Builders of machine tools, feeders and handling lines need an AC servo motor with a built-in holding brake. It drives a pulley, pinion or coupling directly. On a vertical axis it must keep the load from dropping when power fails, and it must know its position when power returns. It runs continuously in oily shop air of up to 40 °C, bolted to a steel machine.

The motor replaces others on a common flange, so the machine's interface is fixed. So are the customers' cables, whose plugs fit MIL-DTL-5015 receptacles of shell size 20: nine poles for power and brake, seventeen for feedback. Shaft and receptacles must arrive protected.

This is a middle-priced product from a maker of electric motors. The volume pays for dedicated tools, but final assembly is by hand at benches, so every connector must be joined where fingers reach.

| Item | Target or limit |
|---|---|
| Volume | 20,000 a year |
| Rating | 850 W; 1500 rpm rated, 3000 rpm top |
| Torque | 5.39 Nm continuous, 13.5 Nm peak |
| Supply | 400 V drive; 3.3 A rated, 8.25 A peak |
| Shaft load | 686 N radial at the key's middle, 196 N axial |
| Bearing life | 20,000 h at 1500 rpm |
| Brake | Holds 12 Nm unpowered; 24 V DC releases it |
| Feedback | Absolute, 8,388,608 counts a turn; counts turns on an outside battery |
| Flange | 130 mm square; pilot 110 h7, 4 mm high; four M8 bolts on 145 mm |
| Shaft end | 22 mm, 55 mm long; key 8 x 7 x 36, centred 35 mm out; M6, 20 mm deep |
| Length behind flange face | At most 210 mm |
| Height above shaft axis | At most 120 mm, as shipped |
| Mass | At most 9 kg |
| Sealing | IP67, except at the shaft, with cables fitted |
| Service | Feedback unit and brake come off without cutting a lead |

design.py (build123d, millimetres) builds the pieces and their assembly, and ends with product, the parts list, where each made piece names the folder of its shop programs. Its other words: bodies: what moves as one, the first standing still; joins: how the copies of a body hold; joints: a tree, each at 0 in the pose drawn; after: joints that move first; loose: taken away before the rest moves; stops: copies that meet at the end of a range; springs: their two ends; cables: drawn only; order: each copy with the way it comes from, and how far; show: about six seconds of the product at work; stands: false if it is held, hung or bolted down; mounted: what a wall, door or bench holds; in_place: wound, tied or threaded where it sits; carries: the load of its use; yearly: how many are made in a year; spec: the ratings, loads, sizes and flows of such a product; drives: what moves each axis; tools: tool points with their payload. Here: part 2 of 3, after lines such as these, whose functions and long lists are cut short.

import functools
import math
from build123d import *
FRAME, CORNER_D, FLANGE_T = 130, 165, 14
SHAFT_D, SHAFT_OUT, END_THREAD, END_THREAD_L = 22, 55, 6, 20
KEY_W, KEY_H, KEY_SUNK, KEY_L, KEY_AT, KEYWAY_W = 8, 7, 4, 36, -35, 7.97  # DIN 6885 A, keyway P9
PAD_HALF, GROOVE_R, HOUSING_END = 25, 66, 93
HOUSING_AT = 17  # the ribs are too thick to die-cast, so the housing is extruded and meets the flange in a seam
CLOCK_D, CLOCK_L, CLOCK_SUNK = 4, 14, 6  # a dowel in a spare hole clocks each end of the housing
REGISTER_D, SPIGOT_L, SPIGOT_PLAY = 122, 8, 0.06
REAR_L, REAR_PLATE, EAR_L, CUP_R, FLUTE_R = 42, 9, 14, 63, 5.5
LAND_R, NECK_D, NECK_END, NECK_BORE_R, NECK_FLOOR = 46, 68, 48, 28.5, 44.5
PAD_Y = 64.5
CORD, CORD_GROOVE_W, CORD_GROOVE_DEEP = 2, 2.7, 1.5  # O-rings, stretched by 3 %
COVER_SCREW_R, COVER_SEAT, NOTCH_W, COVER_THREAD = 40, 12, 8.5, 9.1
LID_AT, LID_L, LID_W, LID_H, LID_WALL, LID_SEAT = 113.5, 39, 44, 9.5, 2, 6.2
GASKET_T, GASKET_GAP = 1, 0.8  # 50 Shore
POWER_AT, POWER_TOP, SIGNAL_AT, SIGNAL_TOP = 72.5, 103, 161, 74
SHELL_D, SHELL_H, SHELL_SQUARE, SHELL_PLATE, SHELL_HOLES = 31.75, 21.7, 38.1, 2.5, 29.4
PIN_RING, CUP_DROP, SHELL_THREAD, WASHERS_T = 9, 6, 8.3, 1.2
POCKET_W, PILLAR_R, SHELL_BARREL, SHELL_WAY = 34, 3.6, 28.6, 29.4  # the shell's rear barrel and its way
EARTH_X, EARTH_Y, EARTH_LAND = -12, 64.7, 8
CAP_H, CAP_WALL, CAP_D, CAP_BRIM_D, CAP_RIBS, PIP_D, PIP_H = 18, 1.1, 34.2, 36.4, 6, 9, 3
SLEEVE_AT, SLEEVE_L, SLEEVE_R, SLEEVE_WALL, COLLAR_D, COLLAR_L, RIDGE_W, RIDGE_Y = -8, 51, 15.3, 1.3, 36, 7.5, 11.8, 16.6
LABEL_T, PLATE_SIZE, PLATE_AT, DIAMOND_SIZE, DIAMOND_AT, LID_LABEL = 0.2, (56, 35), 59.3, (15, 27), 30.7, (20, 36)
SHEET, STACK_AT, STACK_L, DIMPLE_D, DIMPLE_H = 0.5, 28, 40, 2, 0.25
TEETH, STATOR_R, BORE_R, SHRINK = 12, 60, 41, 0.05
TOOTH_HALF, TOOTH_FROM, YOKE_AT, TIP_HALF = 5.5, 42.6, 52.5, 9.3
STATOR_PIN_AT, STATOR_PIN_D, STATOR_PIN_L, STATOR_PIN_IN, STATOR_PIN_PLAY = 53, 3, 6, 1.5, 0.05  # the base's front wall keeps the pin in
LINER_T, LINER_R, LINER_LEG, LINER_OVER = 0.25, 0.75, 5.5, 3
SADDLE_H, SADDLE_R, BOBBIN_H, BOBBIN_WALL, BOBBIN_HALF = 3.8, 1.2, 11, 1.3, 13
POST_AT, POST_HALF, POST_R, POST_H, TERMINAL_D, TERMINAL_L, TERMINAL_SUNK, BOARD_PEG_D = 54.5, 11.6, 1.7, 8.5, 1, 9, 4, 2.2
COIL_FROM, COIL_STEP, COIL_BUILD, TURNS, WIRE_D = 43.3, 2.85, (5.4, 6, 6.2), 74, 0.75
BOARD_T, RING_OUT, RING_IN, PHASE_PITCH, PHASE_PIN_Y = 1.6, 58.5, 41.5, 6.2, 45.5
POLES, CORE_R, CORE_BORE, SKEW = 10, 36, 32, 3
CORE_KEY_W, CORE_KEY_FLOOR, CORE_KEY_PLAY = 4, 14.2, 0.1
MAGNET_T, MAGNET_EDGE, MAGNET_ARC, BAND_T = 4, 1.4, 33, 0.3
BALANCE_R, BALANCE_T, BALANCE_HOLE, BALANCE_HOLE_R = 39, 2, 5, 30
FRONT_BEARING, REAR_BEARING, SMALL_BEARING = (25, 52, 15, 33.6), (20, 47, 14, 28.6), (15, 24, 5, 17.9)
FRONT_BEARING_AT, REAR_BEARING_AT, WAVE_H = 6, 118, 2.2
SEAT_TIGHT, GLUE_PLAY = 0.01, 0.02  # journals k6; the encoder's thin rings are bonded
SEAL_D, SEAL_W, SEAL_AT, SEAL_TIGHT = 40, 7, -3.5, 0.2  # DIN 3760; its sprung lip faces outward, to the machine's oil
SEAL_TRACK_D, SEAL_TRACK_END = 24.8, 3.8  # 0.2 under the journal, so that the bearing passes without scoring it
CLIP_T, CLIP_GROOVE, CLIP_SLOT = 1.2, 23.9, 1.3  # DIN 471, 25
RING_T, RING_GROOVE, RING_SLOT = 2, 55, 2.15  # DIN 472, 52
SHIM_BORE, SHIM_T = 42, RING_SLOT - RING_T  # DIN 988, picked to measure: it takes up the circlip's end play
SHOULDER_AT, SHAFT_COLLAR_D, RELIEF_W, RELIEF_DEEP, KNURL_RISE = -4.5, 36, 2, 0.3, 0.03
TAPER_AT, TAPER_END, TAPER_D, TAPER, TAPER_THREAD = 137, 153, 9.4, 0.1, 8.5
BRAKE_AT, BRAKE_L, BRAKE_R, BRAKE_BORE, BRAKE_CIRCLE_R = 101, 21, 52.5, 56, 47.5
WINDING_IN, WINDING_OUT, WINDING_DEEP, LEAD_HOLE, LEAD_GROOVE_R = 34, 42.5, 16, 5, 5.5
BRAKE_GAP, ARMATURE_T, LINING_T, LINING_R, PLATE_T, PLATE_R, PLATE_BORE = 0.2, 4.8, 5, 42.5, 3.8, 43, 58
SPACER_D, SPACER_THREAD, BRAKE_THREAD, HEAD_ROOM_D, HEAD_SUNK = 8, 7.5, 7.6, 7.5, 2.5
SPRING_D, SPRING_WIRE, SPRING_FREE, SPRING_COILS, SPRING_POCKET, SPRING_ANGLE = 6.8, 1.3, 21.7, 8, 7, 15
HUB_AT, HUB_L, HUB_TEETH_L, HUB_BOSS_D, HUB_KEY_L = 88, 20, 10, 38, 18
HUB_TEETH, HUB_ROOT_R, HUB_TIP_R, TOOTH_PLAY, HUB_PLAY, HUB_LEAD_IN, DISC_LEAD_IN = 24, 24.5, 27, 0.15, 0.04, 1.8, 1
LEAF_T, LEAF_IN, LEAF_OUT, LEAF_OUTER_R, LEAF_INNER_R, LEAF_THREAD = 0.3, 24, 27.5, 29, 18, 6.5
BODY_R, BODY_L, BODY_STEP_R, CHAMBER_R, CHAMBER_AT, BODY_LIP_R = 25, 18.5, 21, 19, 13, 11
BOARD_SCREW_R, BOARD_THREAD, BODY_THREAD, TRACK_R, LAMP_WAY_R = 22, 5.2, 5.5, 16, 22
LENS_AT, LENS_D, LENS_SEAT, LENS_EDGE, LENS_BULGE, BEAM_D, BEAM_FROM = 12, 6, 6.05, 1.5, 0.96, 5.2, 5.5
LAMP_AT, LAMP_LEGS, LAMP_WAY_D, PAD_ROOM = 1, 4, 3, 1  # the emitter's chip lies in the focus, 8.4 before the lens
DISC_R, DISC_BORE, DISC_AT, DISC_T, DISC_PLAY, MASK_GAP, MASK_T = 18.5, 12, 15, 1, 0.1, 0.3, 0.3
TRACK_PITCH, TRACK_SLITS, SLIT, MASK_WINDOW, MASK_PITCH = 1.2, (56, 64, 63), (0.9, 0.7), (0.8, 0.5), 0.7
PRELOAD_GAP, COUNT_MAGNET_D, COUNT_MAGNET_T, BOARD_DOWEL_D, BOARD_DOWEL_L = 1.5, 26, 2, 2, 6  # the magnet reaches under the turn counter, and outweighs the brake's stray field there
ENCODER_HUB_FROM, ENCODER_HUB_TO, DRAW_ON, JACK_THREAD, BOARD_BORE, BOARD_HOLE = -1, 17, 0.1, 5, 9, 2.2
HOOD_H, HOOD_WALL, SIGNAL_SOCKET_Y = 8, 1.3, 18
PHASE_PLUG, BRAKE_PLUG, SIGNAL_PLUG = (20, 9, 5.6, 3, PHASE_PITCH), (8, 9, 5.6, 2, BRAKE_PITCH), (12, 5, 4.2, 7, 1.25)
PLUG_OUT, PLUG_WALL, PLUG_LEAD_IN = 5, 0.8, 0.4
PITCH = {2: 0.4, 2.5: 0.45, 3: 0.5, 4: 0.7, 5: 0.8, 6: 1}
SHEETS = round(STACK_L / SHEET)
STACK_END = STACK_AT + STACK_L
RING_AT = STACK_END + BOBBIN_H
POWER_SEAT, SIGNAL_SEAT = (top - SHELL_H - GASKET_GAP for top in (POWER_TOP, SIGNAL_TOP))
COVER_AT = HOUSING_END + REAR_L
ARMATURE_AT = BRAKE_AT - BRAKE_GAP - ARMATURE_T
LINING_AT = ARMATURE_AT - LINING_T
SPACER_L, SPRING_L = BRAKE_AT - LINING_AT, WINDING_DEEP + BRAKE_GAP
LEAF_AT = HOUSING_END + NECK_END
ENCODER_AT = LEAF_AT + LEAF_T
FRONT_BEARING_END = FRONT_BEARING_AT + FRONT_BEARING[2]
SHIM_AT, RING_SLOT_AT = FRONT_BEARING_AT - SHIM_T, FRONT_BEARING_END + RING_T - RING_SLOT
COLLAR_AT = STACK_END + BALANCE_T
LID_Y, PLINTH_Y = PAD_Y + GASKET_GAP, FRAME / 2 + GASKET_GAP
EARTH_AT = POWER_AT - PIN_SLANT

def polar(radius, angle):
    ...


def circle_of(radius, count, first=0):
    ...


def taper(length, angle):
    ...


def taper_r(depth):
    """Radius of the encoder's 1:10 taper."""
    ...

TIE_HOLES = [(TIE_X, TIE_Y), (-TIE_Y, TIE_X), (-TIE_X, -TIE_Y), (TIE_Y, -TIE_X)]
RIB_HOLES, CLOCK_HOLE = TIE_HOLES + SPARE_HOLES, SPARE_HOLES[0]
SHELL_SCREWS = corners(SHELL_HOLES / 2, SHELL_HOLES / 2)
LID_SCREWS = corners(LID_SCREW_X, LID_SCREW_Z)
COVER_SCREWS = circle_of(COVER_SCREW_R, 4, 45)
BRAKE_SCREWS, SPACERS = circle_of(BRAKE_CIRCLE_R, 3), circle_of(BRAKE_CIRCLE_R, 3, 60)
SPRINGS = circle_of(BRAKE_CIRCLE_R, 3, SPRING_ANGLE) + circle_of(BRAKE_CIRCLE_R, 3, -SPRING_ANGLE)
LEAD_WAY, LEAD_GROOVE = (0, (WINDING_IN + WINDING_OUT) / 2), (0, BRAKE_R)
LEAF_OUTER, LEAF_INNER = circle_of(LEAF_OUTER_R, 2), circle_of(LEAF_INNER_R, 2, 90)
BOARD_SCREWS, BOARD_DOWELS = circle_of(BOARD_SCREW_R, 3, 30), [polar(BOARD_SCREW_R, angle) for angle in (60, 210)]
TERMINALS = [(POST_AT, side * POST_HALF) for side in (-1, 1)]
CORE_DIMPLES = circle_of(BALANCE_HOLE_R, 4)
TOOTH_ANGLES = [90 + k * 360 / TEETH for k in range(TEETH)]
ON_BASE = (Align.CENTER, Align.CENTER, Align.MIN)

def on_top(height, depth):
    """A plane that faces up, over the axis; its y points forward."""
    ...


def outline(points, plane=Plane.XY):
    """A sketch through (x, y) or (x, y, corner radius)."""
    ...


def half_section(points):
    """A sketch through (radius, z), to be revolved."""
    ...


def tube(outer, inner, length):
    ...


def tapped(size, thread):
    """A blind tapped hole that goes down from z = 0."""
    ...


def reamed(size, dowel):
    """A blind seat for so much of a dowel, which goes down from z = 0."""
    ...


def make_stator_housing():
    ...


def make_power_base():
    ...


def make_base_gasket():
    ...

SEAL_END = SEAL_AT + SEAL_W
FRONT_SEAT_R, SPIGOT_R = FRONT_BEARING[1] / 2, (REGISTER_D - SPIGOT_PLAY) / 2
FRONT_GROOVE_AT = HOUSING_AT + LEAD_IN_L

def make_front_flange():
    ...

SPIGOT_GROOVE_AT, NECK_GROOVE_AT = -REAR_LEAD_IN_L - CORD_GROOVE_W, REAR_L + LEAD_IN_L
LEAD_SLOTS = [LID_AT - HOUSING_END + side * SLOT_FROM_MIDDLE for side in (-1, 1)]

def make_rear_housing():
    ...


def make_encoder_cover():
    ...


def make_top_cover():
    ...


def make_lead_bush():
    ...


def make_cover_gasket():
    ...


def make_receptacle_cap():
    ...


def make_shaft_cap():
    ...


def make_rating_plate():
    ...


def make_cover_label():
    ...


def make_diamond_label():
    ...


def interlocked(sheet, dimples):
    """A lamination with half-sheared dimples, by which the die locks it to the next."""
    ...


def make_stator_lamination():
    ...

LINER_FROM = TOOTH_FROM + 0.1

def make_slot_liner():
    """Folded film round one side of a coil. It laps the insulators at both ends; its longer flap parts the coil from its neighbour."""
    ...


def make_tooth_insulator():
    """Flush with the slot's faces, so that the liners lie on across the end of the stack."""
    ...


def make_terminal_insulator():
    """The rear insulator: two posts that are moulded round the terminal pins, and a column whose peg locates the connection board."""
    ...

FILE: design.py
def make_coil():
    """Stepped layers, with both ends wrapped round their pins; the turns are drawn as one mass."""
    wide, long = 2 * (TOOTH_HALF + LINER_T) + 0.06, STACK_L + 2 * SADDLE_H + 0.06
    wrap_at, tail_x, tail_y = STACK_L / 2 + POST_H + 0.1, COIL_FROM + 2.7 * COIL_STEP, POST_HALF - TERMINAL_D / 2 - WIRE_D / 2 + 0.05
    with BuildPart() as coil:
        for k, build in enumerate(COIL_BUILD):
            with BuildSketch(Plane.YZ.offset(COIL_FROM + k * COIL_STEP)):
                RectangleRounded(wide + 2 * build, long + 2 * build, build + SADDLE_R)
                RectangleRounded(wide, long, SADDLE_R, mode=Mode.SUBTRACT)
            extrude(amount=COIL_STEP)
        with Locations((tail_x, tail_y, long / 2), (tail_x, -tail_y, long / 2)):
            Cylinder(WIRE_D / 2 - 0.01, wrap_at - long / 2, align=ON_BASE)
        with BuildSketch(Plane.XY.offset(wrap_at)):
            with Locations(*[((tail_x + POST_AT) / 2, side * tail_y) for side in (1, -1)]):
                SlotCenterToCenter(POST_AT - tail_x, WIRE_D)
            with Locations(*TERMINALS):
                Circle(TERMINAL_D / 2 + WIRE_D)
                Circle(TERMINAL_D / 2 + 0.02, mode=Mode.SUBTRACT)
        extrude(amount=WIRE_D)
    return coil.part


TAIL_ANGLE, TAIL_R = math.degrees(math.atan2(POST_HALF, POST_AT)), math.hypot(POST_HALF, POST_AT)
PHASE_PINS = [(k * PHASE_PITCH, PHASE_PIN_Y) for k in (-1, 0, 1)]
BOARD_PEGS, BOARD_PEG_HOLE = [polar(POST_AT, angle) for angle in TOOTH_ANGLES], BOARD_PEG_D + 0.1
TAIL_HOLE, PHASE_HOLE = TERMINAL_D + 0.3, 1.5


def make_connection_board():
    with BuildPart() as board:
        with BuildSketch():
            Circle(RING_OUT)
            Circle(RING_IN, mode=Mode.SUBTRACT)
            with Locations(*[polar(TAIL_R, angle + side * TAIL_ANGLE) for angle in TOOTH_ANGLES for side in (-1, 1)]):
                Circle(TAIL_HOLE / 2, mode=Mode.SUBTRACT)
            with Locations(*PHASE_PINS):
                Circle(PHASE_HOLE / 2, mode=Mode.SUBTRACT)
            with Locations(*BOARD_PEGS):
                Circle(BOARD_PEG_HOLE / 2, mode=Mode.SUBTRACT)
        extrude(amount=BOARD_T)
    return board.part


# ================================================================ rotor
HUB_SEAT_R = FRONT_BEARING[0] / 2
JOURNAL_R, REAR_JOURNAL_R = ((bearing[0] + SEAT_TIGHT) / 2 for bearing in (FRONT_BEARING, REAR_BEARING))
SHAFT_FRONT = [(SHAFT_D / 2 - 1, -SHAFT_OUT), (SHAFT_D / 2, 1 - SHAFT_OUT), (SHAFT_D / 2, SHOULDER_AT), (SEAL_TRACK_D / 2 - 0.2, SHOULDER_AT), (SEAL_TRACK_D / 2, SHOULDER_AT + 0.5),
               (SEAL_TRACK_D / 2, SEAL_TRACK_END), (JOURNAL_R, SEAL_TRACK_END + 0.4), (JOURNAL_R, FRONT_BEARING_END),
               (CORE_BORE / 2 - 0.5, FRONT_BEARING_END), (CORE_BORE / 2 + KNURL_RISE, FRONT_BEARING_END + 2), (CORE_BORE / 2 + KNURL_RISE, COLLAR_AT), (SHAFT_COLLAR_D / 2, COLLAR_AT)]
SHAFT_REAR = [(taper_r(TAPER_END) - 0.3, TAPER_END), (taper_r(TAPER_END - 0.3), TAPER_END - 0.3), (TAPER_D / 2, TAPER_AT), (REAR_JOURNAL_R - 1, TAPER_AT), (REAR_JOURNAL_R, TAPER_AT - 2),
              (REAR_JOURNAL_R, REAR_BEARING_AT), (HUB_SEAT_R - 0.3, REAR_BEARING_AT), (HUB_SEAT_R, REAR_BEARING_AT - 0.6), (HUB_SEAT_R, HUB_AT), (SHAFT_COLLAR_D / 2 - 0.5, HUB_AT), (SHAFT_COLLAR_D / 2, HUB_AT - 0.5)]
# grooves as (floor radius, depth of the front flank, width): circlip and reliefs
FRONT_GROOVES = [(CLIP_GROOVE / 2, FRONT_BEARING_AT - CLIP_SLOT, CLIP_SLOT), (JOURNAL_R - RELIEF_DEEP, FRONT_BEARING_END - RELIEF_W, RELIEF_W), (CORE_BORE / 2 - RELIEF_DEEP, COLLAR_AT - 1, 1)]
REAR_GROOVES = [(REAR_JOURNAL_R - RELIEF_DEEP, REAR_BEARING_AT, RELIEF_W), (CLIP_GROOVE / 2, HUB_AT + HUB_L, CLIP_SLOT), (HUB_SEAT_R - RELIEF_DEEP, HUB_AT, 1)]
KEYWAYS = [(SHAFT_D / 2 - KEY_SUNK, KEY_AT, KEY_L), (HUB_SEAT_R - KEY_SUNK, HUB_AT + HUB_L / 2, HUB_KEY_L)]
CORE_KEYWAY = (FRONT_BEARING_END - CORE_KEY_W / 2, COLLAR_AT - CORE_KEY_W / 2 - 0.2)  # open to the front, for the packs' tab


def make_shaft():
    with BuildPart() as shaft:
        revolve(half_section([(0, -SHAFT_OUT), *SHAFT_FRONT, *SHAFT_REAR[::-1], (0, TAPER_END)]), Axis.Z)
        for floor, depth, width in FRONT_GROOVES + REAR_GROOVES:
            with BuildSketch(Plane.XY.offset(depth)):
                Circle(floor + 1)
                Circle(floor, mode=Mode.SUBTRACT)
            extrude(amount=width, mode=Mode.SUBTRACT)
        for floor, depth, length in KEYWAYS:
            with BuildSketch(on_top(floor, depth)):
                SlotOverall(length, KEYWAY_W, rotation=90)
            extrude(amount=KEY_H, mode=Mode.SUBTRACT)
        with BuildSketch(on_top(CORE_KEY_FLOOR, sum(CORE_KEYWAY) / 2)):
            SlotCenterToCenter(CORE_KEYWAY[1] - CORE_KEYWAY[0], CORE_KEY_W, rotation=90)
        extrude(amount=CORE_KEY_W, mode=Mode.SUBTRACT)
        with Locations(Location((0, 0, -SHAFT_OUT), (180, 0, 0))):
            add(tapped(END_THREAD, END_THREAD_L), mode=Mode.SUBTRACT)
            Cone(END_THREAD / 2, END_THREAD / 2 + 0.75, 1.3, align=(Align.CENTER, Align.CENTER, Align.MAX), mode=Mode.SUBTRACT)  # 60 degree centre
        with Locations((0, 0, TAPER_END)):
            add(tapped(4, TAPER_THREAD), mode=Mode.SUBTRACT)
            Cone(2, 2.5, 0.87, align=(Align.CENTER, Align.CENTER, Align.MAX), mode=Mode.SUBTRACT)
    return shaft.part


CORE_PILOT_D, CORE_PILOT_R = 3, 21


def rotor_sheet():
    """The ribs stand half the skew off the tab, so that two packs, back to back on one keyway, stagger their magnets."""
    with BuildSketch() as sheet:
        Circle(CORE_R)
        with PolarLocations(CORE_R, POLES, 180 / POLES + SKEW / 2):  # ribs that space the magnets
            RectangleRounded(1.6, 1.6, 0.3)
        Circle(CORE_BORE / 2, mode=Mode.SUBTRACT)
        with Locations((0, CORE_KEY_FLOOR + 0.2)):
            RectangleRounded(CORE_KEY_W - CORE_KEY_PLAY, CORE_KEY_W, 0.3, align=(Align.CENTER, Align.MIN))
        with PolarLocations(CORE_PILOT_R, 2):  # for the die's pilots and the gripper's pins
            Circle(CORE_PILOT_D / 2, mode=Mode.SUBTRACT)
    return sheet.sketch


def make_rotor_lamination():
    return interlocked(rotor_sheet(), CORE_DIMPLES)


def make_balance_ring():
    with BuildPart() as ring:
        with BuildSketch():
            Circle(BALANCE_R)
            Circle(CORE_BORE / 2 + 0.1, mode=Mode.SUBTRACT)
            with PolarLocations(BALANCE_HOLE_R, 2 * POLES):  # take the balancing putty
                Circle(BALANCE_HOLE / 2, mode=Mode.SUBTRACT)
        extrude(amount=BALANCE_T)
    return ring.part


def make_magnet():
    seat, half = CORE_R + 0.03, MAGNET_ARC / 2
    with BuildPart() as magnet:
        with BuildSketch():
            with BuildLine():
                ThreePointArc(polar(CORE_R + MAGNET_EDGE, -half), (CORE_R + MAGNET_T, 0), polar(CORE_R + MAGNET_EDGE, half))
                Line(polar(CORE_R + MAGNET_EDGE, half), polar(seat, half))
                ThreePointArc(polar(seat, half), (seat, 0), polar(seat, -half))
                Line(polar(seat, -half), polar(CORE_R + MAGNET_EDGE, -half))
            make_face()
        extrude(amount=STACK_L / 2)
    return magnet.part


def make_magnet_band():
    return tube(CORE_R + MAGNET_T + BAND_T, CORE_R + MAGNET_T, STACK_L)


# ================================================================ brake
def brake_body_blank(stock=0.0):
    """As pressed; stock lies on the pole faces."""
    with BuildPart() as blank:
        revolve(half_section([(BRAKE_BORE / 2, -stock), (WINDING_IN, -stock), (WINDING_IN, WINDING_DEEP - 0.4), (WINDING_IN + 0.6, WINDING_DEEP),
                              (WINDING_OUT - 0.6, WINDING_DEEP), (WINDING_OUT, WINDING_DEEP - 0.4), (WINDING_OUT, -stock), (BRAKE_R, -stock), (BRAKE_R, BRAKE_L - 0.5),
                              (BRAKE_R - 0.3, BRAKE_L - 0.5), (BRAKE_R - 1, BRAKE_L), (BRAKE_BORE / 2 + 1, BRAKE_L), (BRAKE_BORE / 2 + 0.3, BRAKE_L - 0.5), (BRAKE_BORE / 2, BRAKE_L - 0.5)]), Axis.Z)
        with Locations(LEAD_WAY):
            Hole(LEAD_HOLE / 2)
        with Locations(LEAD_GROOVE):  # the supply's plug passes here on its way to the top cover
            Hole(LEAD_GROOVE_R)
        with Locations(*BRAKE_SCREWS):
            Hole(2.25)
    return blank.part


def make_brake_body():
    with BuildPart() as body:
        add(brake_body_blank())
        with Locations(*SPRINGS):
            Cylinder(SPRING_POCKET / 2, WINDING_DEEP, align=ON_BASE, mode=Mode.SUBTRACT)
        with Locations(*BRAKE_SCREWS):
            Cylinder(HEAD_ROOM_D / 2, HEAD_SUNK, align=ON_BASE, mode=Mode.SUBTRACT)
        with Locations(*[Location((x, y, 0), (180, 0, 0)) for x, y in SPACERS]):
            add(tapped(4, SPACER_THREAD), mode=Mode.SUBTRACT)
    return body.part


def make_brake_coil():
    with BuildPart() as coil:
        add(tube(WINDING_OUT - 0.1, WINDING_IN + 0.1, WINDING_DEEP - 1))
        chamfer(coil.edges().filter_by(GeomType.CIRCLE), 0.6)
    return coil.part


def make_brake_spring():
    return tube(SPRING_D / 2, SPRING_D / 2 - SPRING_WIRE, SPRING_L)


def make_brake_armature():
    with BuildPart() as armature:
        with BuildSketch() as plate:
            Circle(BRAKE_R)
            with PolarLocations(BRAKE_CIRCLE_R + 4, 2 * len(SPACERS)):  # three notches slide on the spacers, three clear the screws
                SlotCenterToCenter(8, SPACER_D + 0.25, mode=Mode.SUBTRACT)
            with Locations(LEAD_GROOVE):
                Circle(LEAD_GROOVE_R, mode=Mode.SUBTRACT)
            fillet([v for v in plate.vertices() if math.hypot(v.X, v.Y) > BRAKE_R - 0.1 and abs(v.Y) > 1], 1.5)
            Circle(PLATE_BORE / 2, mode=Mode.SUBTRACT)
        extrude(amount=ARMATURE_T)
    return armature.part


def make_brake_plate():
    with BuildPart() as plate:
        with BuildSketch() as flat:
            Circle(PLATE_R)
            with PolarLocations(BRAKE_CIRCLE_R - 4, len(SPACERS), 60):
                SlotCenterToCenter(8, 13)
            fillet([v for v in flat.vertices() if abs(math.hypot(v.X, v.Y) - PLATE_R) < 0.01 and abs(v.Y) > 1], 3)
            Circle(PLATE_BORE / 2, mode=Mode.SUBTRACT)
            with Locations(*SPACERS):
                Circle(2.25, mode=Mode.SUBTRACT)
        extrude(amount=PLATE_T)
    return plate.part


def hub_teeth(play):
    """Straight-flanked teeth, grown by the play."""
    step, grow = 360 / HUB_TEETH, math.degrees(play / HUB_TIP_R) * 0.6
    tooth = ((HUB_ROOT_R, -0.32 * step - grow), (HUB_TIP_R, -0.18 * step - grow), (HUB_TIP_R, 0.18 * step + grow), (HUB_ROOT_R, 0.32 * step + grow))
    return [polar(radius + play, k * step + angle) for k in range(HUB_TEETH) for radius, angle in tooth]


def friction_blank(stock=0.0):
    """As pressed; stock lies on both faces."""
    mouth = HUB_ROOT_R + TOOTH_PLAY + 0.15 + DISC_LEAD_IN
    with BuildPart() as disc:
        with BuildSketch(Plane.XY.offset(-stock)):
            Circle(LINING_R)
        extrude(amount=LINING_T + 2 * stock, taper=1.5)
        loft([outline(hub_teeth(TOOTH_PLAY + 0.15), Plane.XY.offset(-stock)), outline(hub_teeth(TOOTH_PLAY), Plane.XY.offset(LINING_T + stock))], ruled=True, mode=Mode.SUBTRACT)
        with Locations((0, 0, -stock)):  # lead-in for the hub
            Cone(mouth + stock, mouth - 2 * DISC_LEAD_IN, 2 * DISC_LEAD_IN + stock, align=ON_BASE, mode=Mode.SUBTRACT)
    return disc.part


def make_friction_disc():
    return friction_blank()


def hub_bore(radius):
    with BuildSketch() as bore:
        Circle(radius)
        Rectangle(KEY_W, HUB_SEAT_R + KEY_H - KEY_SUNK + 0.3, align=(Align.CENTER, Align.MIN))
    return bore.sketch


def brake_hub_blank():
    with BuildPart() as blank:
        extrude(outline(hub_teeth(0)), HUB_TEETH_L, dir=(0, 0, 1))
        low = HUB_TEETH_L - HUB_LEAD_IN  # the teeth end in a cone that centres the disc
        revolve(half_section([(HUB_ROOT_R - 0.5, HUB_TEETH_L), (HUB_TIP_R - 0.3, low), (HUB_TIP_R + 1, low), (HUB_TIP_R + 1, HUB_TEETH_L)]), Axis.Z, mode=Mode.SUBTRACT)
        revolve(half_section([(0, 0), (HUB_ROOT_R - 2, 0), (HUB_ROOT_R - 2, HUB_TEETH_L), (HUB_BOSS_D / 2 + 0.8, HUB_TEETH_L), (HUB_BOSS_D / 2, HUB_TEETH_L + 0.8), (HUB_BOSS_D / 2, HUB_L), (0, HUB_L)]), Axis.Z)
    return blank.part


def make_brake_hub():
    with BuildPart() as hub:
        add(brake_hub_blank())
        extrude(hub_bore(HUB_SEAT_R + HUB_PLAY / 2), HUB_L, mode=Mode.SUBTRACT)
    return hub.part


# ================================================================ encoder
LEAF_TAB, LEAF_HOLES = 7, (3.2, 2.7)


def leaf_edges():
    """Outer and inner edge of the leaf spring: tabs outward to the housing, tabs inward to the encoder."""
    with BuildSketch() as outer:
        Circle(LEAF_OUT)
        SlotCenterToCenter(2 * LEAF_OUTER_R, LEAF_TAB)
        fillet([v for v in outer.vertices() if abs(math.hypot(v.X, v.Y) - LEAF_OUT) < 0.01], 1)
    with BuildSketch() as inner:
        Circle(LEAF_IN)
        with PolarLocations(LEAF_INNER_R + 4, 2, 90):
            SlotCenterToCenter(8, LEAF_TAB, mode=Mode.SUBTRACT)
        fillet([v for v in inner.vertices() if abs(math.hypot(v.X, v.Y) - LEAF_IN) < 0.01 and abs(v.Y) > 1], 1)
    return outer.sketch, inner.sketch


def make_leaf_spring():
    outer, inner = leaf_edges()
    with BuildPart() as leaf:
        with BuildSketch():
            add(outer)
            add(inner, mode=Mode.SUBTRACT)
            for places, hole in zip((LEAF_OUTER, LEAF_INNER), LEAF_HOLES):
                with Locations(*places):
                    Circle(hole / 2, mode=Mode.SUBTRACT)
        extrude(amount=LEAF_T)
    return leaf.part


SMALL_BEARING_AT = CHAMBER_AT - 2 * SMALL_BEARING[2] - PRELOAD_GAP
SMALL_SEAT_R = (SMALL_BEARING[1] + GLUE_PLAY) / 2
BOARD_DOWEL_SUNK = BOARD_DOWEL_L - BOARD_T
BODY_FRONT = [(BODY_STEP_R, 0), (BODY_STEP_R + 1, 1), (BODY_R - 0.3, 1), (BODY_R, 1.3)]
BODY_INSIDE = [(CHAMBER_R + 0.3, BODY_L), (CHAMBER_R, BODY_L - 0.3), (CHAMBER_R, CHAMBER_AT), (SMALL_SEAT_R + 0.3, CHAMBER_AT), (SMALL_SEAT_R, CHAMBER_AT - 0.5), (SMALL_SEAT_R, SMALL_BEARING_AT), (BODY_LIP_R, SMALL_BEARING_AT), (BODY_LIP_R, 0)]


def make_encoder_body():
    with BuildPart() as body:
        revolve(half_section([*BODY_FRONT, (BODY_R, BODY_L), *BODY_INSIDE]), Axis.Z)
        with Locations((TRACK_R, 0)):  # light path: emitter from the front, lens from the rear
            Hole(1.55)
            Cylinder(2, LAMP_AT + 1, align=ON_BASE, mode=Mode.SUBTRACT)
        for diameter, floor in ((BEAM_D, BEAM_FROM), (LENS_SEAT, LENS_AT)):
            with Locations((TRACK_R, 0, floor)):
                Cylinder(diameter / 2, CHAMBER_AT - floor, align=ON_BASE, mode=Mode.SUBTRACT)
        with Locations((LAMP_WAY_R, 0)):  # the emitter's leads
            Hole(LAMP_WAY_D / 2)
        with Locations((LAMP_WAY_R, 0, BODY_L - PAD_ROOM)):  # keeps their solder pads off the metal
            Cylinder(2, PAD_ROOM, align=ON_BASE, mode=Mode.SUBTRACT)
        with Locations(*[(x, y, BODY_L) for x, y in BOARD_SCREWS]):
            add(tapped(2, BOARD_THREAD), mode=Mode.SUBTRACT)
        with Locations(*[(x, y, BODY_L) for x, y in BOARD_DOWELS]):
            add(reamed(BOARD_DOWEL_D, BOARD_DOWEL_SUNK), mode=Mode.SUBTRACT)
        with Locations(*[Location((x, y, 0), (180, 0, 0)) for x, y in LEAF_INNER]):
            add(tapped(2.5, BODY_THREAD), mode=Mode.SUBTRACT)
    return body.part


HUB_R, HUB_WEB, HUB_DRILL = (SMALL_BEARING[0] - GLUE_PLAY) / 2, TAPER_END - ENCODER_AT + 1.3, 7.2
HUB_OUTSIDE = [(HUB_R - 0.4, ENCODER_HUB_FROM), (HUB_R, ENCODER_HUB_FROM + 0.8), (HUB_R, CHAMBER_AT), (HUB_R + 1.2, CHAMBER_AT), (HUB_R + 1.2, CHAMBER_AT + 0.5), (HUB_R + 2.5, CHAMBER_AT + 0.5)]
DISC_SEAT_R = (DISC_BORE - DISC_PLAY) / 2  # the play lets the disc be centred by its tracks, not by its bore
HUB_DISC_SEAT = [(DISC_SEAT_R - 0.3, ENCODER_HUB_TO), (DISC_SEAT_R, ENCODER_HUB_TO - 0.3), (DISC_SEAT_R, DISC_AT), (HUB_R + 2.5, DISC_AT)]
HUB_TAPER = [(taper_r(ENCODER_AT + z + DRAW_ON) + flare, z) for z, flare in ((ENCODER_HUB_FROM, 0.3), (ENCODER_HUB_FROM + 0.3, 0), (HUB_WEB, 0))]


def make_encoder_hub():
    with BuildPart() as hub:
        revolve(half_section([*HUB_OUTSIDE, *HUB_DISC_SEAT[::-1], (0, ENCODER_HUB_TO), (0, HUB_WEB + taper(HUB_DRILL / 2, 20)), (HUB_DRILL / 2, HUB_WEB), *HUB_TAPER[::-1]]), Axis.Z)
        Hole(JACK_THREAD / 2)  # the centre screw passes; a jack screw forces the hub off its taper
    return hub.part


def make_code_disc():
    """Segment, master and nonius track, of 992, 1024 and 1023 lines: master less nonius picks one of 32 sectors, master less segment the line in it.

    Each step bears 5.6 electrical degrees, or 20 um of run-out. The lines are drawn far coarser."""
    with BuildPart() as disc:
        with BuildSketch():
            Circle(DISC_R)
            Circle(DISC_BORE / 2, mode=Mode.SUBTRACT)
            for k, slits in enumerate(TRACK_SLITS, -1):
                with PolarLocations(TRACK_R + k * TRACK_PITCH, slits):
                    Rectangle(*SLIT, mode=Mode.SUBTRACT)
        extrude(amount=DISC_T)
    return disc.part


def make_slit_mask():
    """Four phases for each track; all lie within 2.1 of the beam's axis."""
    with BuildPart() as mask:
        with BuildSketch():
            Rectangle(4.6, 6)
            with GridLocations(TRACK_PITCH, MASK_PITCH, len(TRACK_SLITS), 4):
                Rectangle(*MASK_WINDOW, mode=Mode.SUBTRACT)
        extrude(amount=MASK_T)
    return mask.part


MASK_AT = DISC_AT + DISC_T + MASK_GAP


def make_detector():
    with BuildPart() as detector:
        Box(4.6, 6, BODY_L - MASK_AT - MASK_T, align=ON_BASE)
    return detector.part


def make_emitter():
    with BuildPart() as lamp:
        revolve(half_section([(0, 0), (1.9, 0), (1.9, 1), (1.5, 1), (1.5, 5.16, 1.4), (0, 5.16)]), Axis.Z)
        with Locations((0, 1.25), (0, -1.25)):
            Box(0.5, 0.5, LAMP_LEGS, align=(Align.CENTER, Align.CENTER, Align.MAX))
    return lamp.part


def make_lens():
    with BuildPart() as lens:
        with BuildSketch(Plane.XZ):
            with BuildLine():
                TangentArc((0, LENS_EDGE + LENS_BULGE), (LENS_D / 2, LENS_EDGE), tangent=(1, 0))
                Polyline((LENS_D / 2, LENS_EDGE), (LENS_D / 2, 0), (0, 0), (0, LENS_EDGE + LENS_BULGE))
            make_face()
        revolve(axis=Axis.Z)
    return lens.part


LAMP_PADS, LAMP_PAD_HOLE, BOARD_DOWEL_HOLE = [(LAMP_WAY_R, side * 0.8) for side in (1, -1)], 0.6, BOARD_DOWEL_D + 0.05


def make_encoder_board():
    with BuildPart() as board:
        with BuildSketch():
            Circle(BODY_R)
            Circle(BOARD_BORE / 2, mode=Mode.SUBTRACT)
            with Locations(*BOARD_SCREWS):
                Circle(BOARD_HOLE / 2, mode=Mode.SUBTRACT)
            with Locations(*LAMP_PADS):
                Circle(LAMP_PAD_HOLE / 2, mode=Mode.SUBTRACT)
            with Locations(*BOARD_DOWELS):
                Circle(BOARD_DOWEL_HOLE / 2, mode=Mode.SUBTRACT)
        extrude(amount=BOARD_T)
    return board.part


def cap_notch():
    """Lets the plug through the encoder cap."""
    with BuildPart() as notch:
        with BuildSketch():
            with Locations((0, BODY_R)):
                Rectangle(SIGNAL_PLUG[0] + 1.5, 9)
        with BuildSketch(Plane.XY.offset(SIGNAL_PLUG[2] + 0.8)):
            with Locations((0, BODY_R)):
                Rectangle(SIGNAL_PLUG[0] + 1, 8.4)
        loft(ruled=True)
    return notch.part

def make_encoder_cap():
    roof = HOOD_H - HOOD_WALL
    with BuildPart() as cap:
        with BuildSketch():
            Circle(BODY_R)
        extrude(amount=HOOD_H, taper=1)
        fillet(cap.edges().group_by(Axis.Z)[-1], 0.6)
        revolve(half_section([(0, 0), (BODY_R - HOOD_WALL, 0), (BODY_R - HOOD_WALL - taper(roof, 1), roof, 0.5), (0, roof)]), Axis.Z, mode=Mode.SUBTRACT)
        with Locations(*BOARD_SCREWS):
            Cone(2.45, 2.6, roof, align=ON_BASE)
        add(cap_notch(), mode=Mode.SUBTRACT)
        with Locations(*BOARD_SCREWS):
            Cone(1.25, 1.1, HOOD_H, align=ON_BASE, mode=Mode.SUBTRACT)
        Cone(BOARD_BORE / 2 + 0.2, BOARD_BORE / 2, HOOD_H, align=ON_BASE, mode=Mode.SUBTRACT)  # way to the centre screw
    return cap.part


# ================================================================ bought parts
POWER_PINS = {"B": (-PIN_RING, 0), "I": (0, 0), "F": (PIN_RING, 0), "G": polar(PIN_RING, 45), "H": polar(PIN_RING, 90), "A": polar(PIN_RING, 135),
              "C": polar(PIN_RING, 225), "D": polar(PIN_RING, 270), "E": polar(PIN_RING, 315)}
SIGNAL_PINS = dict(zip("ABCDEFGHJKLMNPRST", circle_of(PIN_RING, 11, 90 + 180 / 11) + circle_of(PIN_RING / 2, 5, 90) + [(0, 0)]))  # lettered from the key


def receptacle(pins, pin_d):
    """Box receptacle with key, insert, pins and solder cups."""
    with BuildPart() as shell:
        with BuildSketch():
            RectangleRounded(SHELL_SQUARE, SHELL_SQUARE, 3.5)
            with Locations(*SHELL_SCREWS):
                Circle(1.6, mode=Mode.SUBTRACT)
        extrude(amount=SHELL_PLATE)
        revolve(half_section([(0, -3), (SHELL_BARREL / 2, -3), (SHELL_BARREL / 2, 0), (14.5, 0), (14.5, 5), (SHELL_D / 2, 6), (SHELL_D / 2, SHELL_H - 0.8), (SHELL_D / 2 - 0.8, SHELL_H), (13, SHELL_H), (13, 7), (0, 7)]), Axis.Z)
        with Locations((0, 12.5, 7)):
            Box(2, 2, SHELL_H - 8, align=ON_BASE)
        with Locations(*[(x, y, -CUP_DROP) for x, y in pins]):
            Cylinder(pin_d / 2, CUP_DROP + SHELL_H - 5, align=ON_BASE)
    return shell.part


def make_receptacle_gasket():
    """0.5 N m on the four screws squeezes it by a fifth."""
    with BuildPart() as gasket:
        with BuildSketch():
            RectangleRounded(SHELL_SQUARE, SHELL_SQUARE, 3.5)
            Circle(SHELL_WAY / 2, mode=Mode.SUBTRACT)
            with Locations(*SHELL_SCREWS):
                Circle(1.6, mode=Mode.SUBTRACT)
        extrude(amount=GASKET_T)
    return gasket.part


def plug_nose(size, tight=0.0):
    """The keyed section that a plug shares with its socket."""
    width, _, height, *_ = size
    wall = PLUG_WALL - tight
    x, low, high = width / 2 - wall, wall, height - wall
    return outline([(-x, low), (x, low), (x, high - 1), (x - 1, high), (-x, high)], Plane.XZ)


def socket(size, legs=()):
    """Its mouth lies at y = 0 and faces +y."""
    width, length, height, *_ = size
    with BuildPart() as part:
        Box(width, length, height, align=(Align.CENTER, Align.MAX, Align.MIN))
        extrude(plug_nose(size), length * 0.6, dir=(0, -1, 0), mode=Mode.SUBTRACT)
        loft([plug_nose(size, PLUG_LEAD_IN), Pos(0, -PLUG_LEAD_IN) * plug_nose(size)], ruled=True, mode=Mode.SUBTRACT)
        for leg in legs:
            with Locations(leg):
                Cylinder(PHASE_HOLE / 2 - 0.1, BOARD_T + 0.4, align=(Align.CENTER, Align.CENTER, Align.MAX))
    return part.part


def plug(size):
    width, length, height, *_ = size
    with BuildPart() as part:
        with Locations((0, 0, 0.2)):
            Box(width - 1, PLUG_OUT, height - 0.4, align=(Align.CENTER, Align.MIN, Align.MIN))
        extrude(plug_nose(size, 0.02), length * 0.6 - 0.3, dir=(0, -1, 0))
        chamfer(part.edges().group_by(Axis.Y)[0], PLUG_LEAD_IN / 2)
    return part.part


LUG_T, LUG_BARREL, LUG_L, LOCK_WASHER_T = 0.75, 3.3, 11, 0.9


def make_lock_washer():
    """DIN 127 B, M4, pressed flat."""
    with BuildPart() as washer:
        add(tube(3.8, 2.05, LOCK_WASHER_T))
        with Locations(Location((3.8, 0, LOCK_WASHER_T / 2), (30, 0, 0))):
            Box(3.8, 0.3, 4 * LOCK_WASHER_T, mode=Mode.SUBTRACT)
    return washer.part


def make_earth_lug():
    with BuildPart() as lug:
        with BuildSketch():
            Circle(4)
            Rectangle(LUG_L - 4.2, 0.85 * LUG_BARREL, align=(Align.MIN, Align.CENTER))
            Circle(2.15, mode=Mode.SUBTRACT)
        extrude(amount=LUG_T)
        with BuildSketch(Plane.YZ.offset(LUG_L)):
            with Locations((0, LUG_BARREL / 2)):
                Circle(LUG_BARREL / 2)
                Circle(LUG_BARREL / 2 - LUG_T, mode=Mode.SUBTRACT)
        extrude(amount=-4.8)
    return lug.part


def ball_track(size, play=0.0):
    bore, outside, *_ = size
    return (bore + outside) / 4, 0.14 * (outside - bore) + play


def inner_ring(size):
    bore, _, width, rim = size
    with BuildPart() as ring:
        add(tube(rim / 2, bore / 2, width))
        chamfer(ring.edges().filter_by(GeomType.CIRCLE).group_by(SortBy.RADIUS)[0], width / 20)
        with Locations((0, 0, width / 2)):
            Torus(*ball_track(size, 0.02), mode=Mode.SUBTRACT)
    return ring.part


def outer_ring(size):
    """With balls, cage and the two sunk seals."""
    _, outside, width, rim = size
    r, land, lip, edge, sunk = outside / 2, outside / 2 - (outside - rim) * 0.22, rim / 2 + 0.3, width / 20, width / 40
    with BuildPart() as ring:
        revolve(half_section([(lip, sunk), (land, sunk), (land, 0), (r - edge, 0), (r, edge), (r, width - edge), (r - edge, width), (land, width), (land, width - sunk), (lip, width - sunk)]), Axis.Z)
        with Locations((0, 0, width / 2)):
            Torus(*ball_track(size))
    return ring.part


def make_oil_seal():
    """The lips lie as fitted; the rubber case has its allowance for the press fit."""
    r, h, w = SEAL_TRACK_D / 2, (SEAL_D + SEAL_TIGHT - SEAL_TRACK_D) / 2, SEAL_W
    case = [(0.93, 0), (1, 0.1), (1, 0.9), (0.93, 1), (0.76, 1), (0.72, 0.95), (0.72, 0.28)]
    lips = [(0.3, 0.28), (0.25, 0.42), (0.3, 0.56), (0.41, 0.62), (0.41, 0.7), (0.3, 0.76), (0.36, 0.8), (0.36, 0.88), (0.3, 0.95), (0.23, 0.95), (0, 0.72), (0.205, 0.28), (0.21, 0.18), (0, 0.1), (0, 0.04), (0.22, 0)]
    with BuildPart() as seal:
        revolve(half_section([(r + a * h, b * w) for a, b in case] + [(r + a * w, b * w) for a, b in lips]), Axis.Z)
    return seal.part


def make_shaft_circlip():
    inner, wide, lug = CLIP_GROOVE / 2, 3, 4.4
    with BuildPart() as clip:
        with BuildSketch():
            with Locations((0, 0.2 * wide)):
                Circle(inner + 0.8 * wide)
            Rectangle(12.2, inner + lug, align=(Align.CENTER, Align.MAX))
            Circle(inner + lug, mode=Mode.INTERSECT)
            Circle(inner, mode=Mode.SUBTRACT)
            Rectangle(4.2, 2 * inner, align=(Align.CENTER, Align.MAX), mode=Mode.SUBTRACT)
            with Locations((4.1, -13.7), (-4.1, -13.7)):
                Circle(1, mode=Mode.SUBTRACT)
        extrude(amount=CLIP_T)
    return clip.part


def make_bore_circlip():
    outer, wide, lug = RING_GROOVE / 2, 4.7, 6.7
    with BuildPart() as clip:
        with BuildSketch():
            Circle(outer)
            with Locations((0, -0.2 * wide)):
                Circle(outer - 0.8 * wide, mode=Mode.SUBTRACT)
            with Locations((0, -outer)):
                Rectangle(18, 2 * lug + 1.4)
            Circle(outer, mode=Mode.INTERSECT)
            Rectangle(7.6, 2 * outer, align=(Align.CENTER, Align.MAX), mode=Mode.SUBTRACT)
            with Locations((6.3, -22.4), (-6.3, -22.4)):
                Circle(1.25, mode=Mode.SUBTRACT)
        extrude(amount=RING_T)
    return clip.part


def wave_washer(outside, bore, sheet, height):
    rise = (height - sheet) / 2
    inner, outer = (Edge.make_spline([(*polar(radius, a), rise + rise * math.cos(math.radians(3 * a))) for a in range(0, 360, 10)], periodic=True) for radius in (bore / 2, outside / 2))
    with BuildPart() as washer:
        extrude(Face.make_surface_from_curves(inner, outer), amount=sheet, dir=(0, 0, 1))
    return washer.part


def o_ring(bore):
    with BuildPart() as ring:
        Torus((bore + CORD) / 2, CORD / 2)
    return ring.part


def dowel(diameter, length):
    with BuildPart() as pin:
        Cylinder(diameter / 2, length, align=ON_BASE)
        chamfer(pin.edges().filter_by(GeomType.CIRCLE), 0.16 * diameter, 0.06 * diameter, reference=pin.faces().filter_by(GeomType.CYLINDER)[0])
    return pin.part


def key(length):
    with BuildPart() as part:
        with BuildSketch():
            SlotOverall(length, KEY_W, rotation=90)
        extrude(amount=KEY_H)
        chamfer(part.edges().group_by(Axis.Z)[0] + part.edges().group_by(Axis.Z)[-1], 0.3)
    return part.part


def cap_screw(size, length):
    """ISO 4762."""
    head, hexagon, tip = {3: 5.5, 4: 7, 5: 8.5}[size] / 2, {3: 2.5, 4: 3, 5: 4}[size], 0.12 * size
    with BuildPart() as screw:
        revolve(half_section([(0, -length), (size / 2 - tip, -length), (size / 2, tip - length), (size / 2, 0), (head, 0), (head, 0.9 * size), (head - 0.1 * size, size), (0, size)]), Axis.Z)
        with BuildSketch(Plane.XY.offset(size)):
            RegularPolygon(hexagon / 2, 6, major_radius=False)
        extrude(amount=-0.55 * size, mode=Mode.SUBTRACT)
    return screw.part


def button_screw(size, length):
    """ISO 7380."""
    (head, high, hexagon), tip = {4: (3.8, 2.2, 2.5)}[size], 0.12 * size
    crown, rim = (0.4 * size, high), (head, 0.15 * high)
    with BuildPart() as screw:
        with BuildSketch(Plane.XZ):
            with BuildLine():
                Polyline(crown, (0, high), (0, -length), (size / 2 - tip, -length), (size / 2, tip - length), (size / 2, 0), (head, 0), rim)
                RadiusArc(crown, rim, 1.1 * size)
            make_face()
        revolve(axis=Axis.Z)
        with BuildSketch(Plane.XY.offset(high)):
            RegularPolygon(hexagon / 2, 6, major_radius=False)
        extrude(amount=-0.6 * high, mode=Mode.SUBTRACT)
    return screw.part


def pan_screw(size, length):
    """ISO 7045."""
    (head, high), tip = {2: (2, 1.6), 2.5: (2.5, 2.1), 3: (2.8, 2.4), 4: (4, 3.1)}[size], 0.12 * size
    with BuildPart() as screw:
        revolve(half_section([(0, -length), (size / 2 - tip, -length), (size / 2, tip - length), (size / 2, 0), (head, 0), (head, high, 0.55 * high), (0, high)]), Axis.Z)
        with BuildSketch(Plane.XY.offset(high)):
            Rectangle(size, 0.2 * size)
            Rectangle(0.2 * size, size)
        extrude(amount=-0.55 * high, mode=Mode.SUBTRACT)
    return screw.part


def washer_screw(length):
    """M3 with two captive washers."""
    with BuildPart() as screw:
        with Locations((0, 0, WASHERS_T)):
            add(pan_screw(3, length))
        Cylinder(3, 0.5, align=ON_BASE)
        Cylinder(2.6, WASHERS_T, align=ON_BASE)
    return screw.part


# ================================================================ assembly
MOTOR = Plane((0, 0, FRAME / 2), x_dir=(0, -1, 0), z_dir=(-1, 0, 0))
PHASE_MOUTH = PHASE_PIN_Y - 3 + PHASE_PLUG[1]
SIGNAL_MOUTH = SIGNAL_SOCKET_Y + SIGNAL_PLUG[1] / 2
SPLICE_AT = LID_AT - (BRAKE_PLUG[1] - PLUG_OUT) / 2
ENCODER_BOARD_AT = ENCODER_AT + BODY_L


def at(depth, x=0, y=0, turn=0):
    return MOTOR.location * Pos(x, y, depth) * Rot(0, 0, turn)


def forward(depth, x=0, y=0, turn=0):
    """The piece's z points to the front."""
    return at(depth, x, y, turn) * Rot(180, 0, 0)


def up(height, depth, x=0, y=0):
    return MOTOR.location * on_top(height, depth).location * Pos(x, y)


if __name__ == "__main__":
    stator_lamination, rotor_lamination, liner, coil, magnet = make_stator_lamination(), make_rotor_lamination(), make_slot_liner(), make_coil(), make_magnet()
    front_insulator, rear_insulator = make_tooth_insulator(), make_terminal_insulator()
    terminal_pin, clock_pin, board_pin = dowel(TERMINAL_D, TERMINAL_L), dowel(CLOCK_D, CLOCK_L), dowel(BOARD_DOWEL_D, BOARD_DOWEL_L)
    balance_ring, shaft_circlip, spring, spacer = make_balance_ring(), make_shaft_circlip(), make_brake_spring(), tube(SPACER_D / 2, 2.15, SPACER_L)
    small_inner, small_outer, shell_gasket, shell_cap = inner_ring(SMALL_BEARING), outer_ring(SMALL_BEARING), make_receptacle_gasket(), make_receptacle_cap()
    m5x100, m4x25, m4x20, m3x6 = cap_screw(5, 100), cap_screw(4, 25), cap_screw(4, 20), cap_screw(3, 6)
    m3x12, m25x5, m2x14, low_m4x20 = pan_screw(3, 12), pan_screw(2.5, 5), pan_screw(2, 14), button_screw(4, 20)
    bush, long_screw, short_screw, housing_ring = make_lead_bush(), washer_screw(25), washer_screw(12), o_ring(REGISTER_D - 2 * CORD_GROOVE_DEEP)
    seats = ((POWER_SEAT, POWER_AT), (SIGNAL_SEAT, SIGNAL_AT))
    middle = STACK_AT + STACK_L / 2
    assembly = Compound(children=[
        at(0) * make_front_flange(),  # Front flange-1
        at(0) * make_stator_housing(),  # Stator housing-1
        up(PLINTH_Y, POWER_AT) * make_power_base(),  # Power base-1
        up(FRAME / 2, POWER_AT) * make_base_gasket(),  # Base gasket-1
        at(HOUSING_END) * make_rear_housing(),  # Rear housing-1
        at(COVER_AT) * make_encoder_cover(),  # Encoder cover-1
        up(LID_Y, LID_AT) * make_top_cover(),  # Top cover-1
        up(PAD_Y, LID_AT) * make_cover_gasket(),  # Cover gasket-1
        *[up(PAD_Y, HOUSING_END + depth) * Rot(180, 0, 0) * bush for depth in LEAD_SLOTS],  # Lead bush
        *[at(HOUSING_END + EAR_L, x, y) * m5x100 for x, y in TIE_HOLES],  # Housing screw
        *[at(depth, *CLOCK_HOLE) * clock_pin for depth in (HOUSING_AT - CLOCK_SUNK, HOUSING_END + CLOCK_SUNK - CLOCK_L)],  # Housing dowel
        *[at(COVER_AT + COVER_SEAT, x, y) * m4x20 for x, y in COVER_SCREWS],  # Encoder cover screw
        *[up(LID_Y + LID_SEAT, LID_AT, x, y) * m3x12 for x, y in LID_SCREWS],  # Top cover screw
        *[at(depth + CORD_GROOVE_W / 2) * housing_ring for depth in (FRONT_GROOVE_AT, HOUSING_END + SPIGOT_GROOVE_AT)],  # Housing O-ring
        at(HOUSING_END + NECK_GROOVE_AT + CORD_GROOVE_W / 2) * o_ring(NECK_D - 2 * CORD_GROOVE_DEEP),  # Cover O-ring-1
        up(POWER_SEAT + GASKET_GAP, POWER_AT) * receptacle(POWER_PINS.values(), 2.4),  # Power receptacle-1
        up(SIGNAL_SEAT + GASKET_GAP, SIGNAL_AT) * receptacle(SIGNAL_PINS.values(), 1.6),  # Encoder receptacle-1
        *[up(seat, depth) * shell_gasket for seat, depth in seats],  # Receptacle gasket
        *[up(POWER_SEAT + GASKET_GAP + SHELL_PLATE, POWER_AT, x, y) * long_screw for x, y in SHELL_SCREWS],  # Base screw
        *[up(SIGNAL_SEAT + GASKET_GAP + SHELL_PLATE, SIGNAL_AT, x, y) * short_screw for x, y in SHELL_SCREWS],  # Receptacle screw
        *[up(seat + GASKET_GAP + SHELL_H + CAP_WALL - CAP_H, depth) * shell_cap for seat, depth in seats],  # Receptacle cap
        forward(SLEEVE_AT, turn=180) * make_shaft_cap(),  # Shaft cap-1
        at(PLATE_AT, FRAME / 2) * Rot(0, 90, 0) * make_rating_plate(),  # Rating plate-1
        up(FRAME / 2, DIAMOND_AT) * Rot(0, 0, 90) * make_diamond_label(),  # Diamond label-1
        up(LID_Y + LID_H, LID_AT + 0.5) * Rot(0, 0, 90) * make_cover_label(),  # Cover label-1
        *[at(STACK_AT + k * SHEET, turn=angle) * stator_lamination for angle in TOOTH_ANGLES for k in range(SHEETS)],  # Stator lamination
        up(STATOR_R - STATOR_PIN_IN, STATOR_PIN_AT) * dowel(STATOR_PIN_D, STATOR_PIN_L),  # Stator pin-1
        *[place(middle, turn=angle) * Pos(LINER_FROM, TOOTH_HALF) * liner for angle in TOOTH_ANGLES for place in (at, forward)],  # Slot liner
        *[forward(STACK_AT, turn=angle) * front_insulator for angle in TOOTH_ANGLES],  # Tooth insulator
        *[at(STACK_END, turn=angle) * rear_insulator for angle in TOOTH_ANGLES],  # Terminal insulator
        *[at(STACK_END, turn=angle) * Pos(x, y, POST_H - TERMINAL_SUNK) * terminal_pin for angle in TOOTH_ANGLES for x, y in TERMINALS],  # Terminal pin
        *[at(middle, turn=angle) * coil for angle in TOOTH_ANGLES],  # Stator coil
        at(RING_AT) * make_connection_board(),  # Connection board-1
        at(RING_AT + BOARD_T, 0, PHASE_MOUTH) * socket(PHASE_PLUG, [(x, y - PHASE_MOUTH) for x, y in PHASE_PINS]),  # Phase socket-1
        at(RING_AT + BOARD_T, 0, PHASE_MOUTH) * plug(PHASE_PLUG),  # Phase plug-1
        up(EARTH_Y, EARTH_AT, EARTH_X) * make_earth_lug(),  # Earth lug-1
        up(EARTH_Y + LUG_T, EARTH_AT, EARTH_X) * make_lock_washer(),  # Earth washer-1
        up(EARTH_Y + LUG_T + LOCK_WASHER_T, EARTH_AT, EARTH_X) * pan_screw(4, 6),  # Earth screw-1
        at(0) * make_shaft(),  # Shaft-1
        up(*KEYWAYS[0][:2]) * key(KEY_L),  # Output key-1
        *[pack * Pos(0, 0, k * SHEET) * rotor_lamination for pack in (forward(middle, turn=180), at(middle)) for k in range(SHEETS // 2)],  # Rotor lamination
        *[at(depth) * balance_ring for depth in (STACK_AT - BALANCE_T, STACK_END)],  # Balance ring
        *[at(depth, turn=turn + k * 360 / POLES) * magnet for depth, turn in ((STACK_AT, -SKEW / 2), (middle, SKEW / 2)) for k in range(POLES)],  # Rotor magnet
        at(STACK_AT) * make_magnet_band(),  # Magnet band-1
        at(FRONT_BEARING_AT) * inner_ring(FRONT_BEARING),  # Front bearing inner-1
        at(FRONT_BEARING_AT) * outer_ring(FRONT_BEARING),  # Front bearing outer-1
        at(REAR_BEARING_AT) * inner_ring(REAR_BEARING),  # Rear bearing inner-1
        at(REAR_BEARING_AT) * outer_ring(REAR_BEARING),  # Rear bearing outer-1
        at(SHIM_AT) * tube(FRONT_SEAT_R - 0.05, SHIM_BORE / 2, SHIM_T),  # Bearing shim-1
        at(FRONT_BEARING_END) * make_bore_circlip(),  # Bore circlip-1
        *[at(depth) * shaft_circlip for depth in (FRONT_BEARING_AT - CLIP_T, HUB_AT + HUB_L)],  # Shaft circlip
        at(REAR_BEARING_AT + REAR_BEARING[2]) * wave_washer(46.6, 39.2, 0.6, WAVE_H),  # Wave washer-1
        forward(SEAL_END) * make_oil_seal(),  # Oil seal-1
        at(BRAKE_AT) * make_brake_body(),  # Brake body-1
        at(BRAKE_AT + 1) * make_brake_coil(),  # Brake coil-1
        *[at(BRAKE_AT - BRAKE_GAP, x, y) * spring for x, y in SPRINGS],  # Brake spring
        at(ARMATURE_AT) * make_brake_armature(),  # Brake armature-1
        at(LINING_AT) * make_friction_disc(),  # Friction disc-1
        at(LINING_AT - PLATE_T) * make_brake_plate(),  # Brake plate-1
        *[at(LINING_AT, x, y) * spacer for x, y in SPACERS],  # Brake spacer
        *[forward(LINING_AT - PLATE_T, x, y) * low_m4x20 for x, y in SPACERS],  # Brake plate screw
        *[forward(BRAKE_AT + HEAD_SUNK, x, y) * m4x25 for x, y in BRAKE_SCREWS],  # Brake screw
        at(HUB_AT) * make_brake_hub(),  # Brake hub-1
        up(*KEYWAYS[1][:2]) * key(HUB_KEY_L),  # Hub key-1
        up(PAD_Y, SPLICE_AT) * socket(BRAKE_PLUG),  # Brake socket-1
        up(PAD_Y, SPLICE_AT) * plug(BRAKE_PLUG),  # Brake plug-1
        at(LEAF_AT) * make_leaf_spring(),  # Leaf spring-1
        *[at(ENCODER_AT, x, y) * m3x6 for x, y in LEAF_OUTER],  # Encoder screw
        *[forward(LEAF_AT, x, y) * m25x5 for x, y in LEAF_INNER],  # Leaf screw
        at(ENCODER_AT) * make_encoder_body(),  # Encoder body-1
        at(ENCODER_AT) * make_encoder_hub(),  # Encoder hub-1
        *[at(ENCODER_AT + SMALL_BEARING_AT + k * (SMALL_BEARING[2] + PRELOAD_GAP)) * small_inner for k in range(2)],  # Encoder bearing inner
        *[at(ENCODER_AT + SMALL_BEARING_AT + k * (SMALL_BEARING[2] + PRELOAD_GAP)) * small_outer for k in range(2)],  # Encoder bearing outer
        at(ENCODER_AT + SMALL_BEARING_AT + SMALL_BEARING[2]) * tube(8.75, 7.55, PRELOAD_GAP),  # Bearing spacer-1
        at(ENCODER_AT + SMALL_BEARING_AT + SMALL_BEARING[2]) * wave_washer(23.6, 20.4, 0.25, PRELOAD_GAP),  # Preload washer-1
        at(ENCODER_AT + ENCODER_HUB_TO) * cap_screw(4, 12),  # Centre screw-1
        at(ENCODER_AT + DISC_AT) * make_code_disc(),  # Code disc-1
        at(ENCODER_AT + DISC_AT + DISC_T) * tube(COUNT_MAGNET_D / 2, DISC_BORE / 2, COUNT_MAGNET_T),  # Counter magnet-1
        at(ENCODER_AT + LAMP_AT, TRACK_R) * make_emitter(),  # Emitter-1
        at(ENCODER_AT, LAMP_WAY_R) * tube(LAMP_WAY_D / 2 + 0.1, LAMP_WAY_D / 2 - 0.25, BODY_L - PAD_ROOM),  # Lead sleeve-1
        at(ENCODER_AT + LENS_AT, TRACK_R) * make_lens(),  # Lens-1
        at(ENCODER_AT + MASK_AT, TRACK_R) * make_slit_mask(),  # Slit mask-1
        at(ENCODER_AT + MASK_AT + MASK_T, TRACK_R) * make_detector(),  # Detector-1
        at(ENCODER_BOARD_AT) * make_encoder_board(),  # Encoder board-1
        *[at(ENCODER_BOARD_AT - BOARD_DOWEL_SUNK, x, y) * board_pin for x, y in BOARD_DOWELS],  # Board dowel
        at(ENCODER_BOARD_AT + BOARD_T, 0, SIGNAL_MOUTH) * socket(SIGNAL_PLUG),  # Encoder socket-1
        at(ENCODER_BOARD_AT + BOARD_T, 0, SIGNAL_MOUTH) * plug(SIGNAL_PLUG),  # Encoder plug-1
        at(ENCODER_BOARD_AT + BOARD_T) * make_encoder_cap(),  # Encoder cap-1
        *[at(ENCODER_BOARD_AT + BOARD_T + HOOD_H, x, y) * m2x14 for x, y in BOARD_SCREWS],  # Encoder cap screw
    ])


# ================================================================ product
def copies(name, count, first=1):
    return [f"{name}-{k}" for k in range(first, first + count)]


def made(folder, material, finish, **more):
    return {"folder": folder, "material": material, "finish": finish, **more}


def bought(name, material, finish, grams, **more):
    return {"bought": name, "material": material, "finish": finish, "grams": grams, **more}


def with_washers(length, washer, grams):
    thread = {"male": True, "d": 3, "pitch": PITCH[3], "from": [0, 0, 0], "to": [0, 0, WASHERS_T - length]}
    return bought(f"pan head screw M3x{length} with captive spring and {washer} washers", "steel", "zinc steel", grams, threads=[thread])


def world(depth, x=0, y=0):
    return [round(v, 2) for v in MOTOR.from_local_coords((x, y, depth))]


REAR, FRONT, UP, DOWN, NEAR, FAR = [-1, 0, 0], [1, 0, 0], [0, 0, 1], [0, 0, -1], [0, -1, 0], [0, 1, 0]


def put(names, way, travel):
    return {"put": [names] if isinstance(names, str) else names, "from": way, "travel": travel}


def sideways(angle):
    x, y = polar(1, angle)
    return [0, -round(x, 4), round(y, 4)]


def stack(tooth):
    return copies("Stator lamination", SHEETS, tooth * SHEETS + 1)


def pack(name, sheets, way):
    """The die stacks and interlocks the sheets; they leave it as one pack."""
    return {"group": name, "steps": [{"put": sheets[:1]}, *[put(sheet, way, 2) for sheet in sheets[1:]]]}


def segment_steps(tooth):
    """The liners' flaps stand open while the coil is wound, and are folded over it."""
    angle, n, k = TOOTH_ANGLES[tooth], tooth + 1, 2 * tooth + 1
    return [{"put": [f"@stator pack {n}"]}, put(f"Tooth insulator-{n}", FRONT, 10), put(f"@terminals {n}", REAR, 10),
            put(f"Slot liner-{k}", sideways(angle + 90), 15), put(f"Slot liner-{k + 1}", sideways(angle - 90), 15), {"put": [f"Stator coil-{n}"], "in_place": "wound"}]


def segment_joins(tooth):
    """Welded to the next segment by a laser seam across all sheets, and varnished with its winding."""
    sheets, n, k = stack(tooth), tooth + 1, 2 * tooth + 1
    coil, front, rear = f"Stator coil-{n}", f"Tooth insulator-{n}", f"Terminal insulator-{n}"
    # The ring is shrunk into the housing, 0.1 tight and on retaining resin; when heat frees the fit, the seams keep it a ring and the pin takes the torque, 230 N at the peak.
    # The winding traps liners and insulators, and varnish bonds all that touches; one bond a piece is listed
    return [*[[a, b, "weld"] for a, b in zip(sheets, sheets[1:])], [sheets[0], stack(n % TEETH)[0], "weld"], [sheets[0], "Stator housing-1", "glue"],
            [rear, sheets[-1], "glue"], [front, sheets[0], "glue"], [coil, rear, "glue"], ["Connection board-1", rear, "glue"], *[[liner, coil, "glue"] for liner in copies("Slot liner", 2, k)],
            *[[pin, *join] for pin in copies("Terminal pin", 2, k) for join in ((rear, "overmould"), (coil, "solder"), ("Connection board-1", "solder"))]]


def lead(d, colour, *points):
    return {"d": d, "finish": f"{colour} plastic", "through": [["frame", world(depth, x, y), way] for (depth, x, y), way in points]}
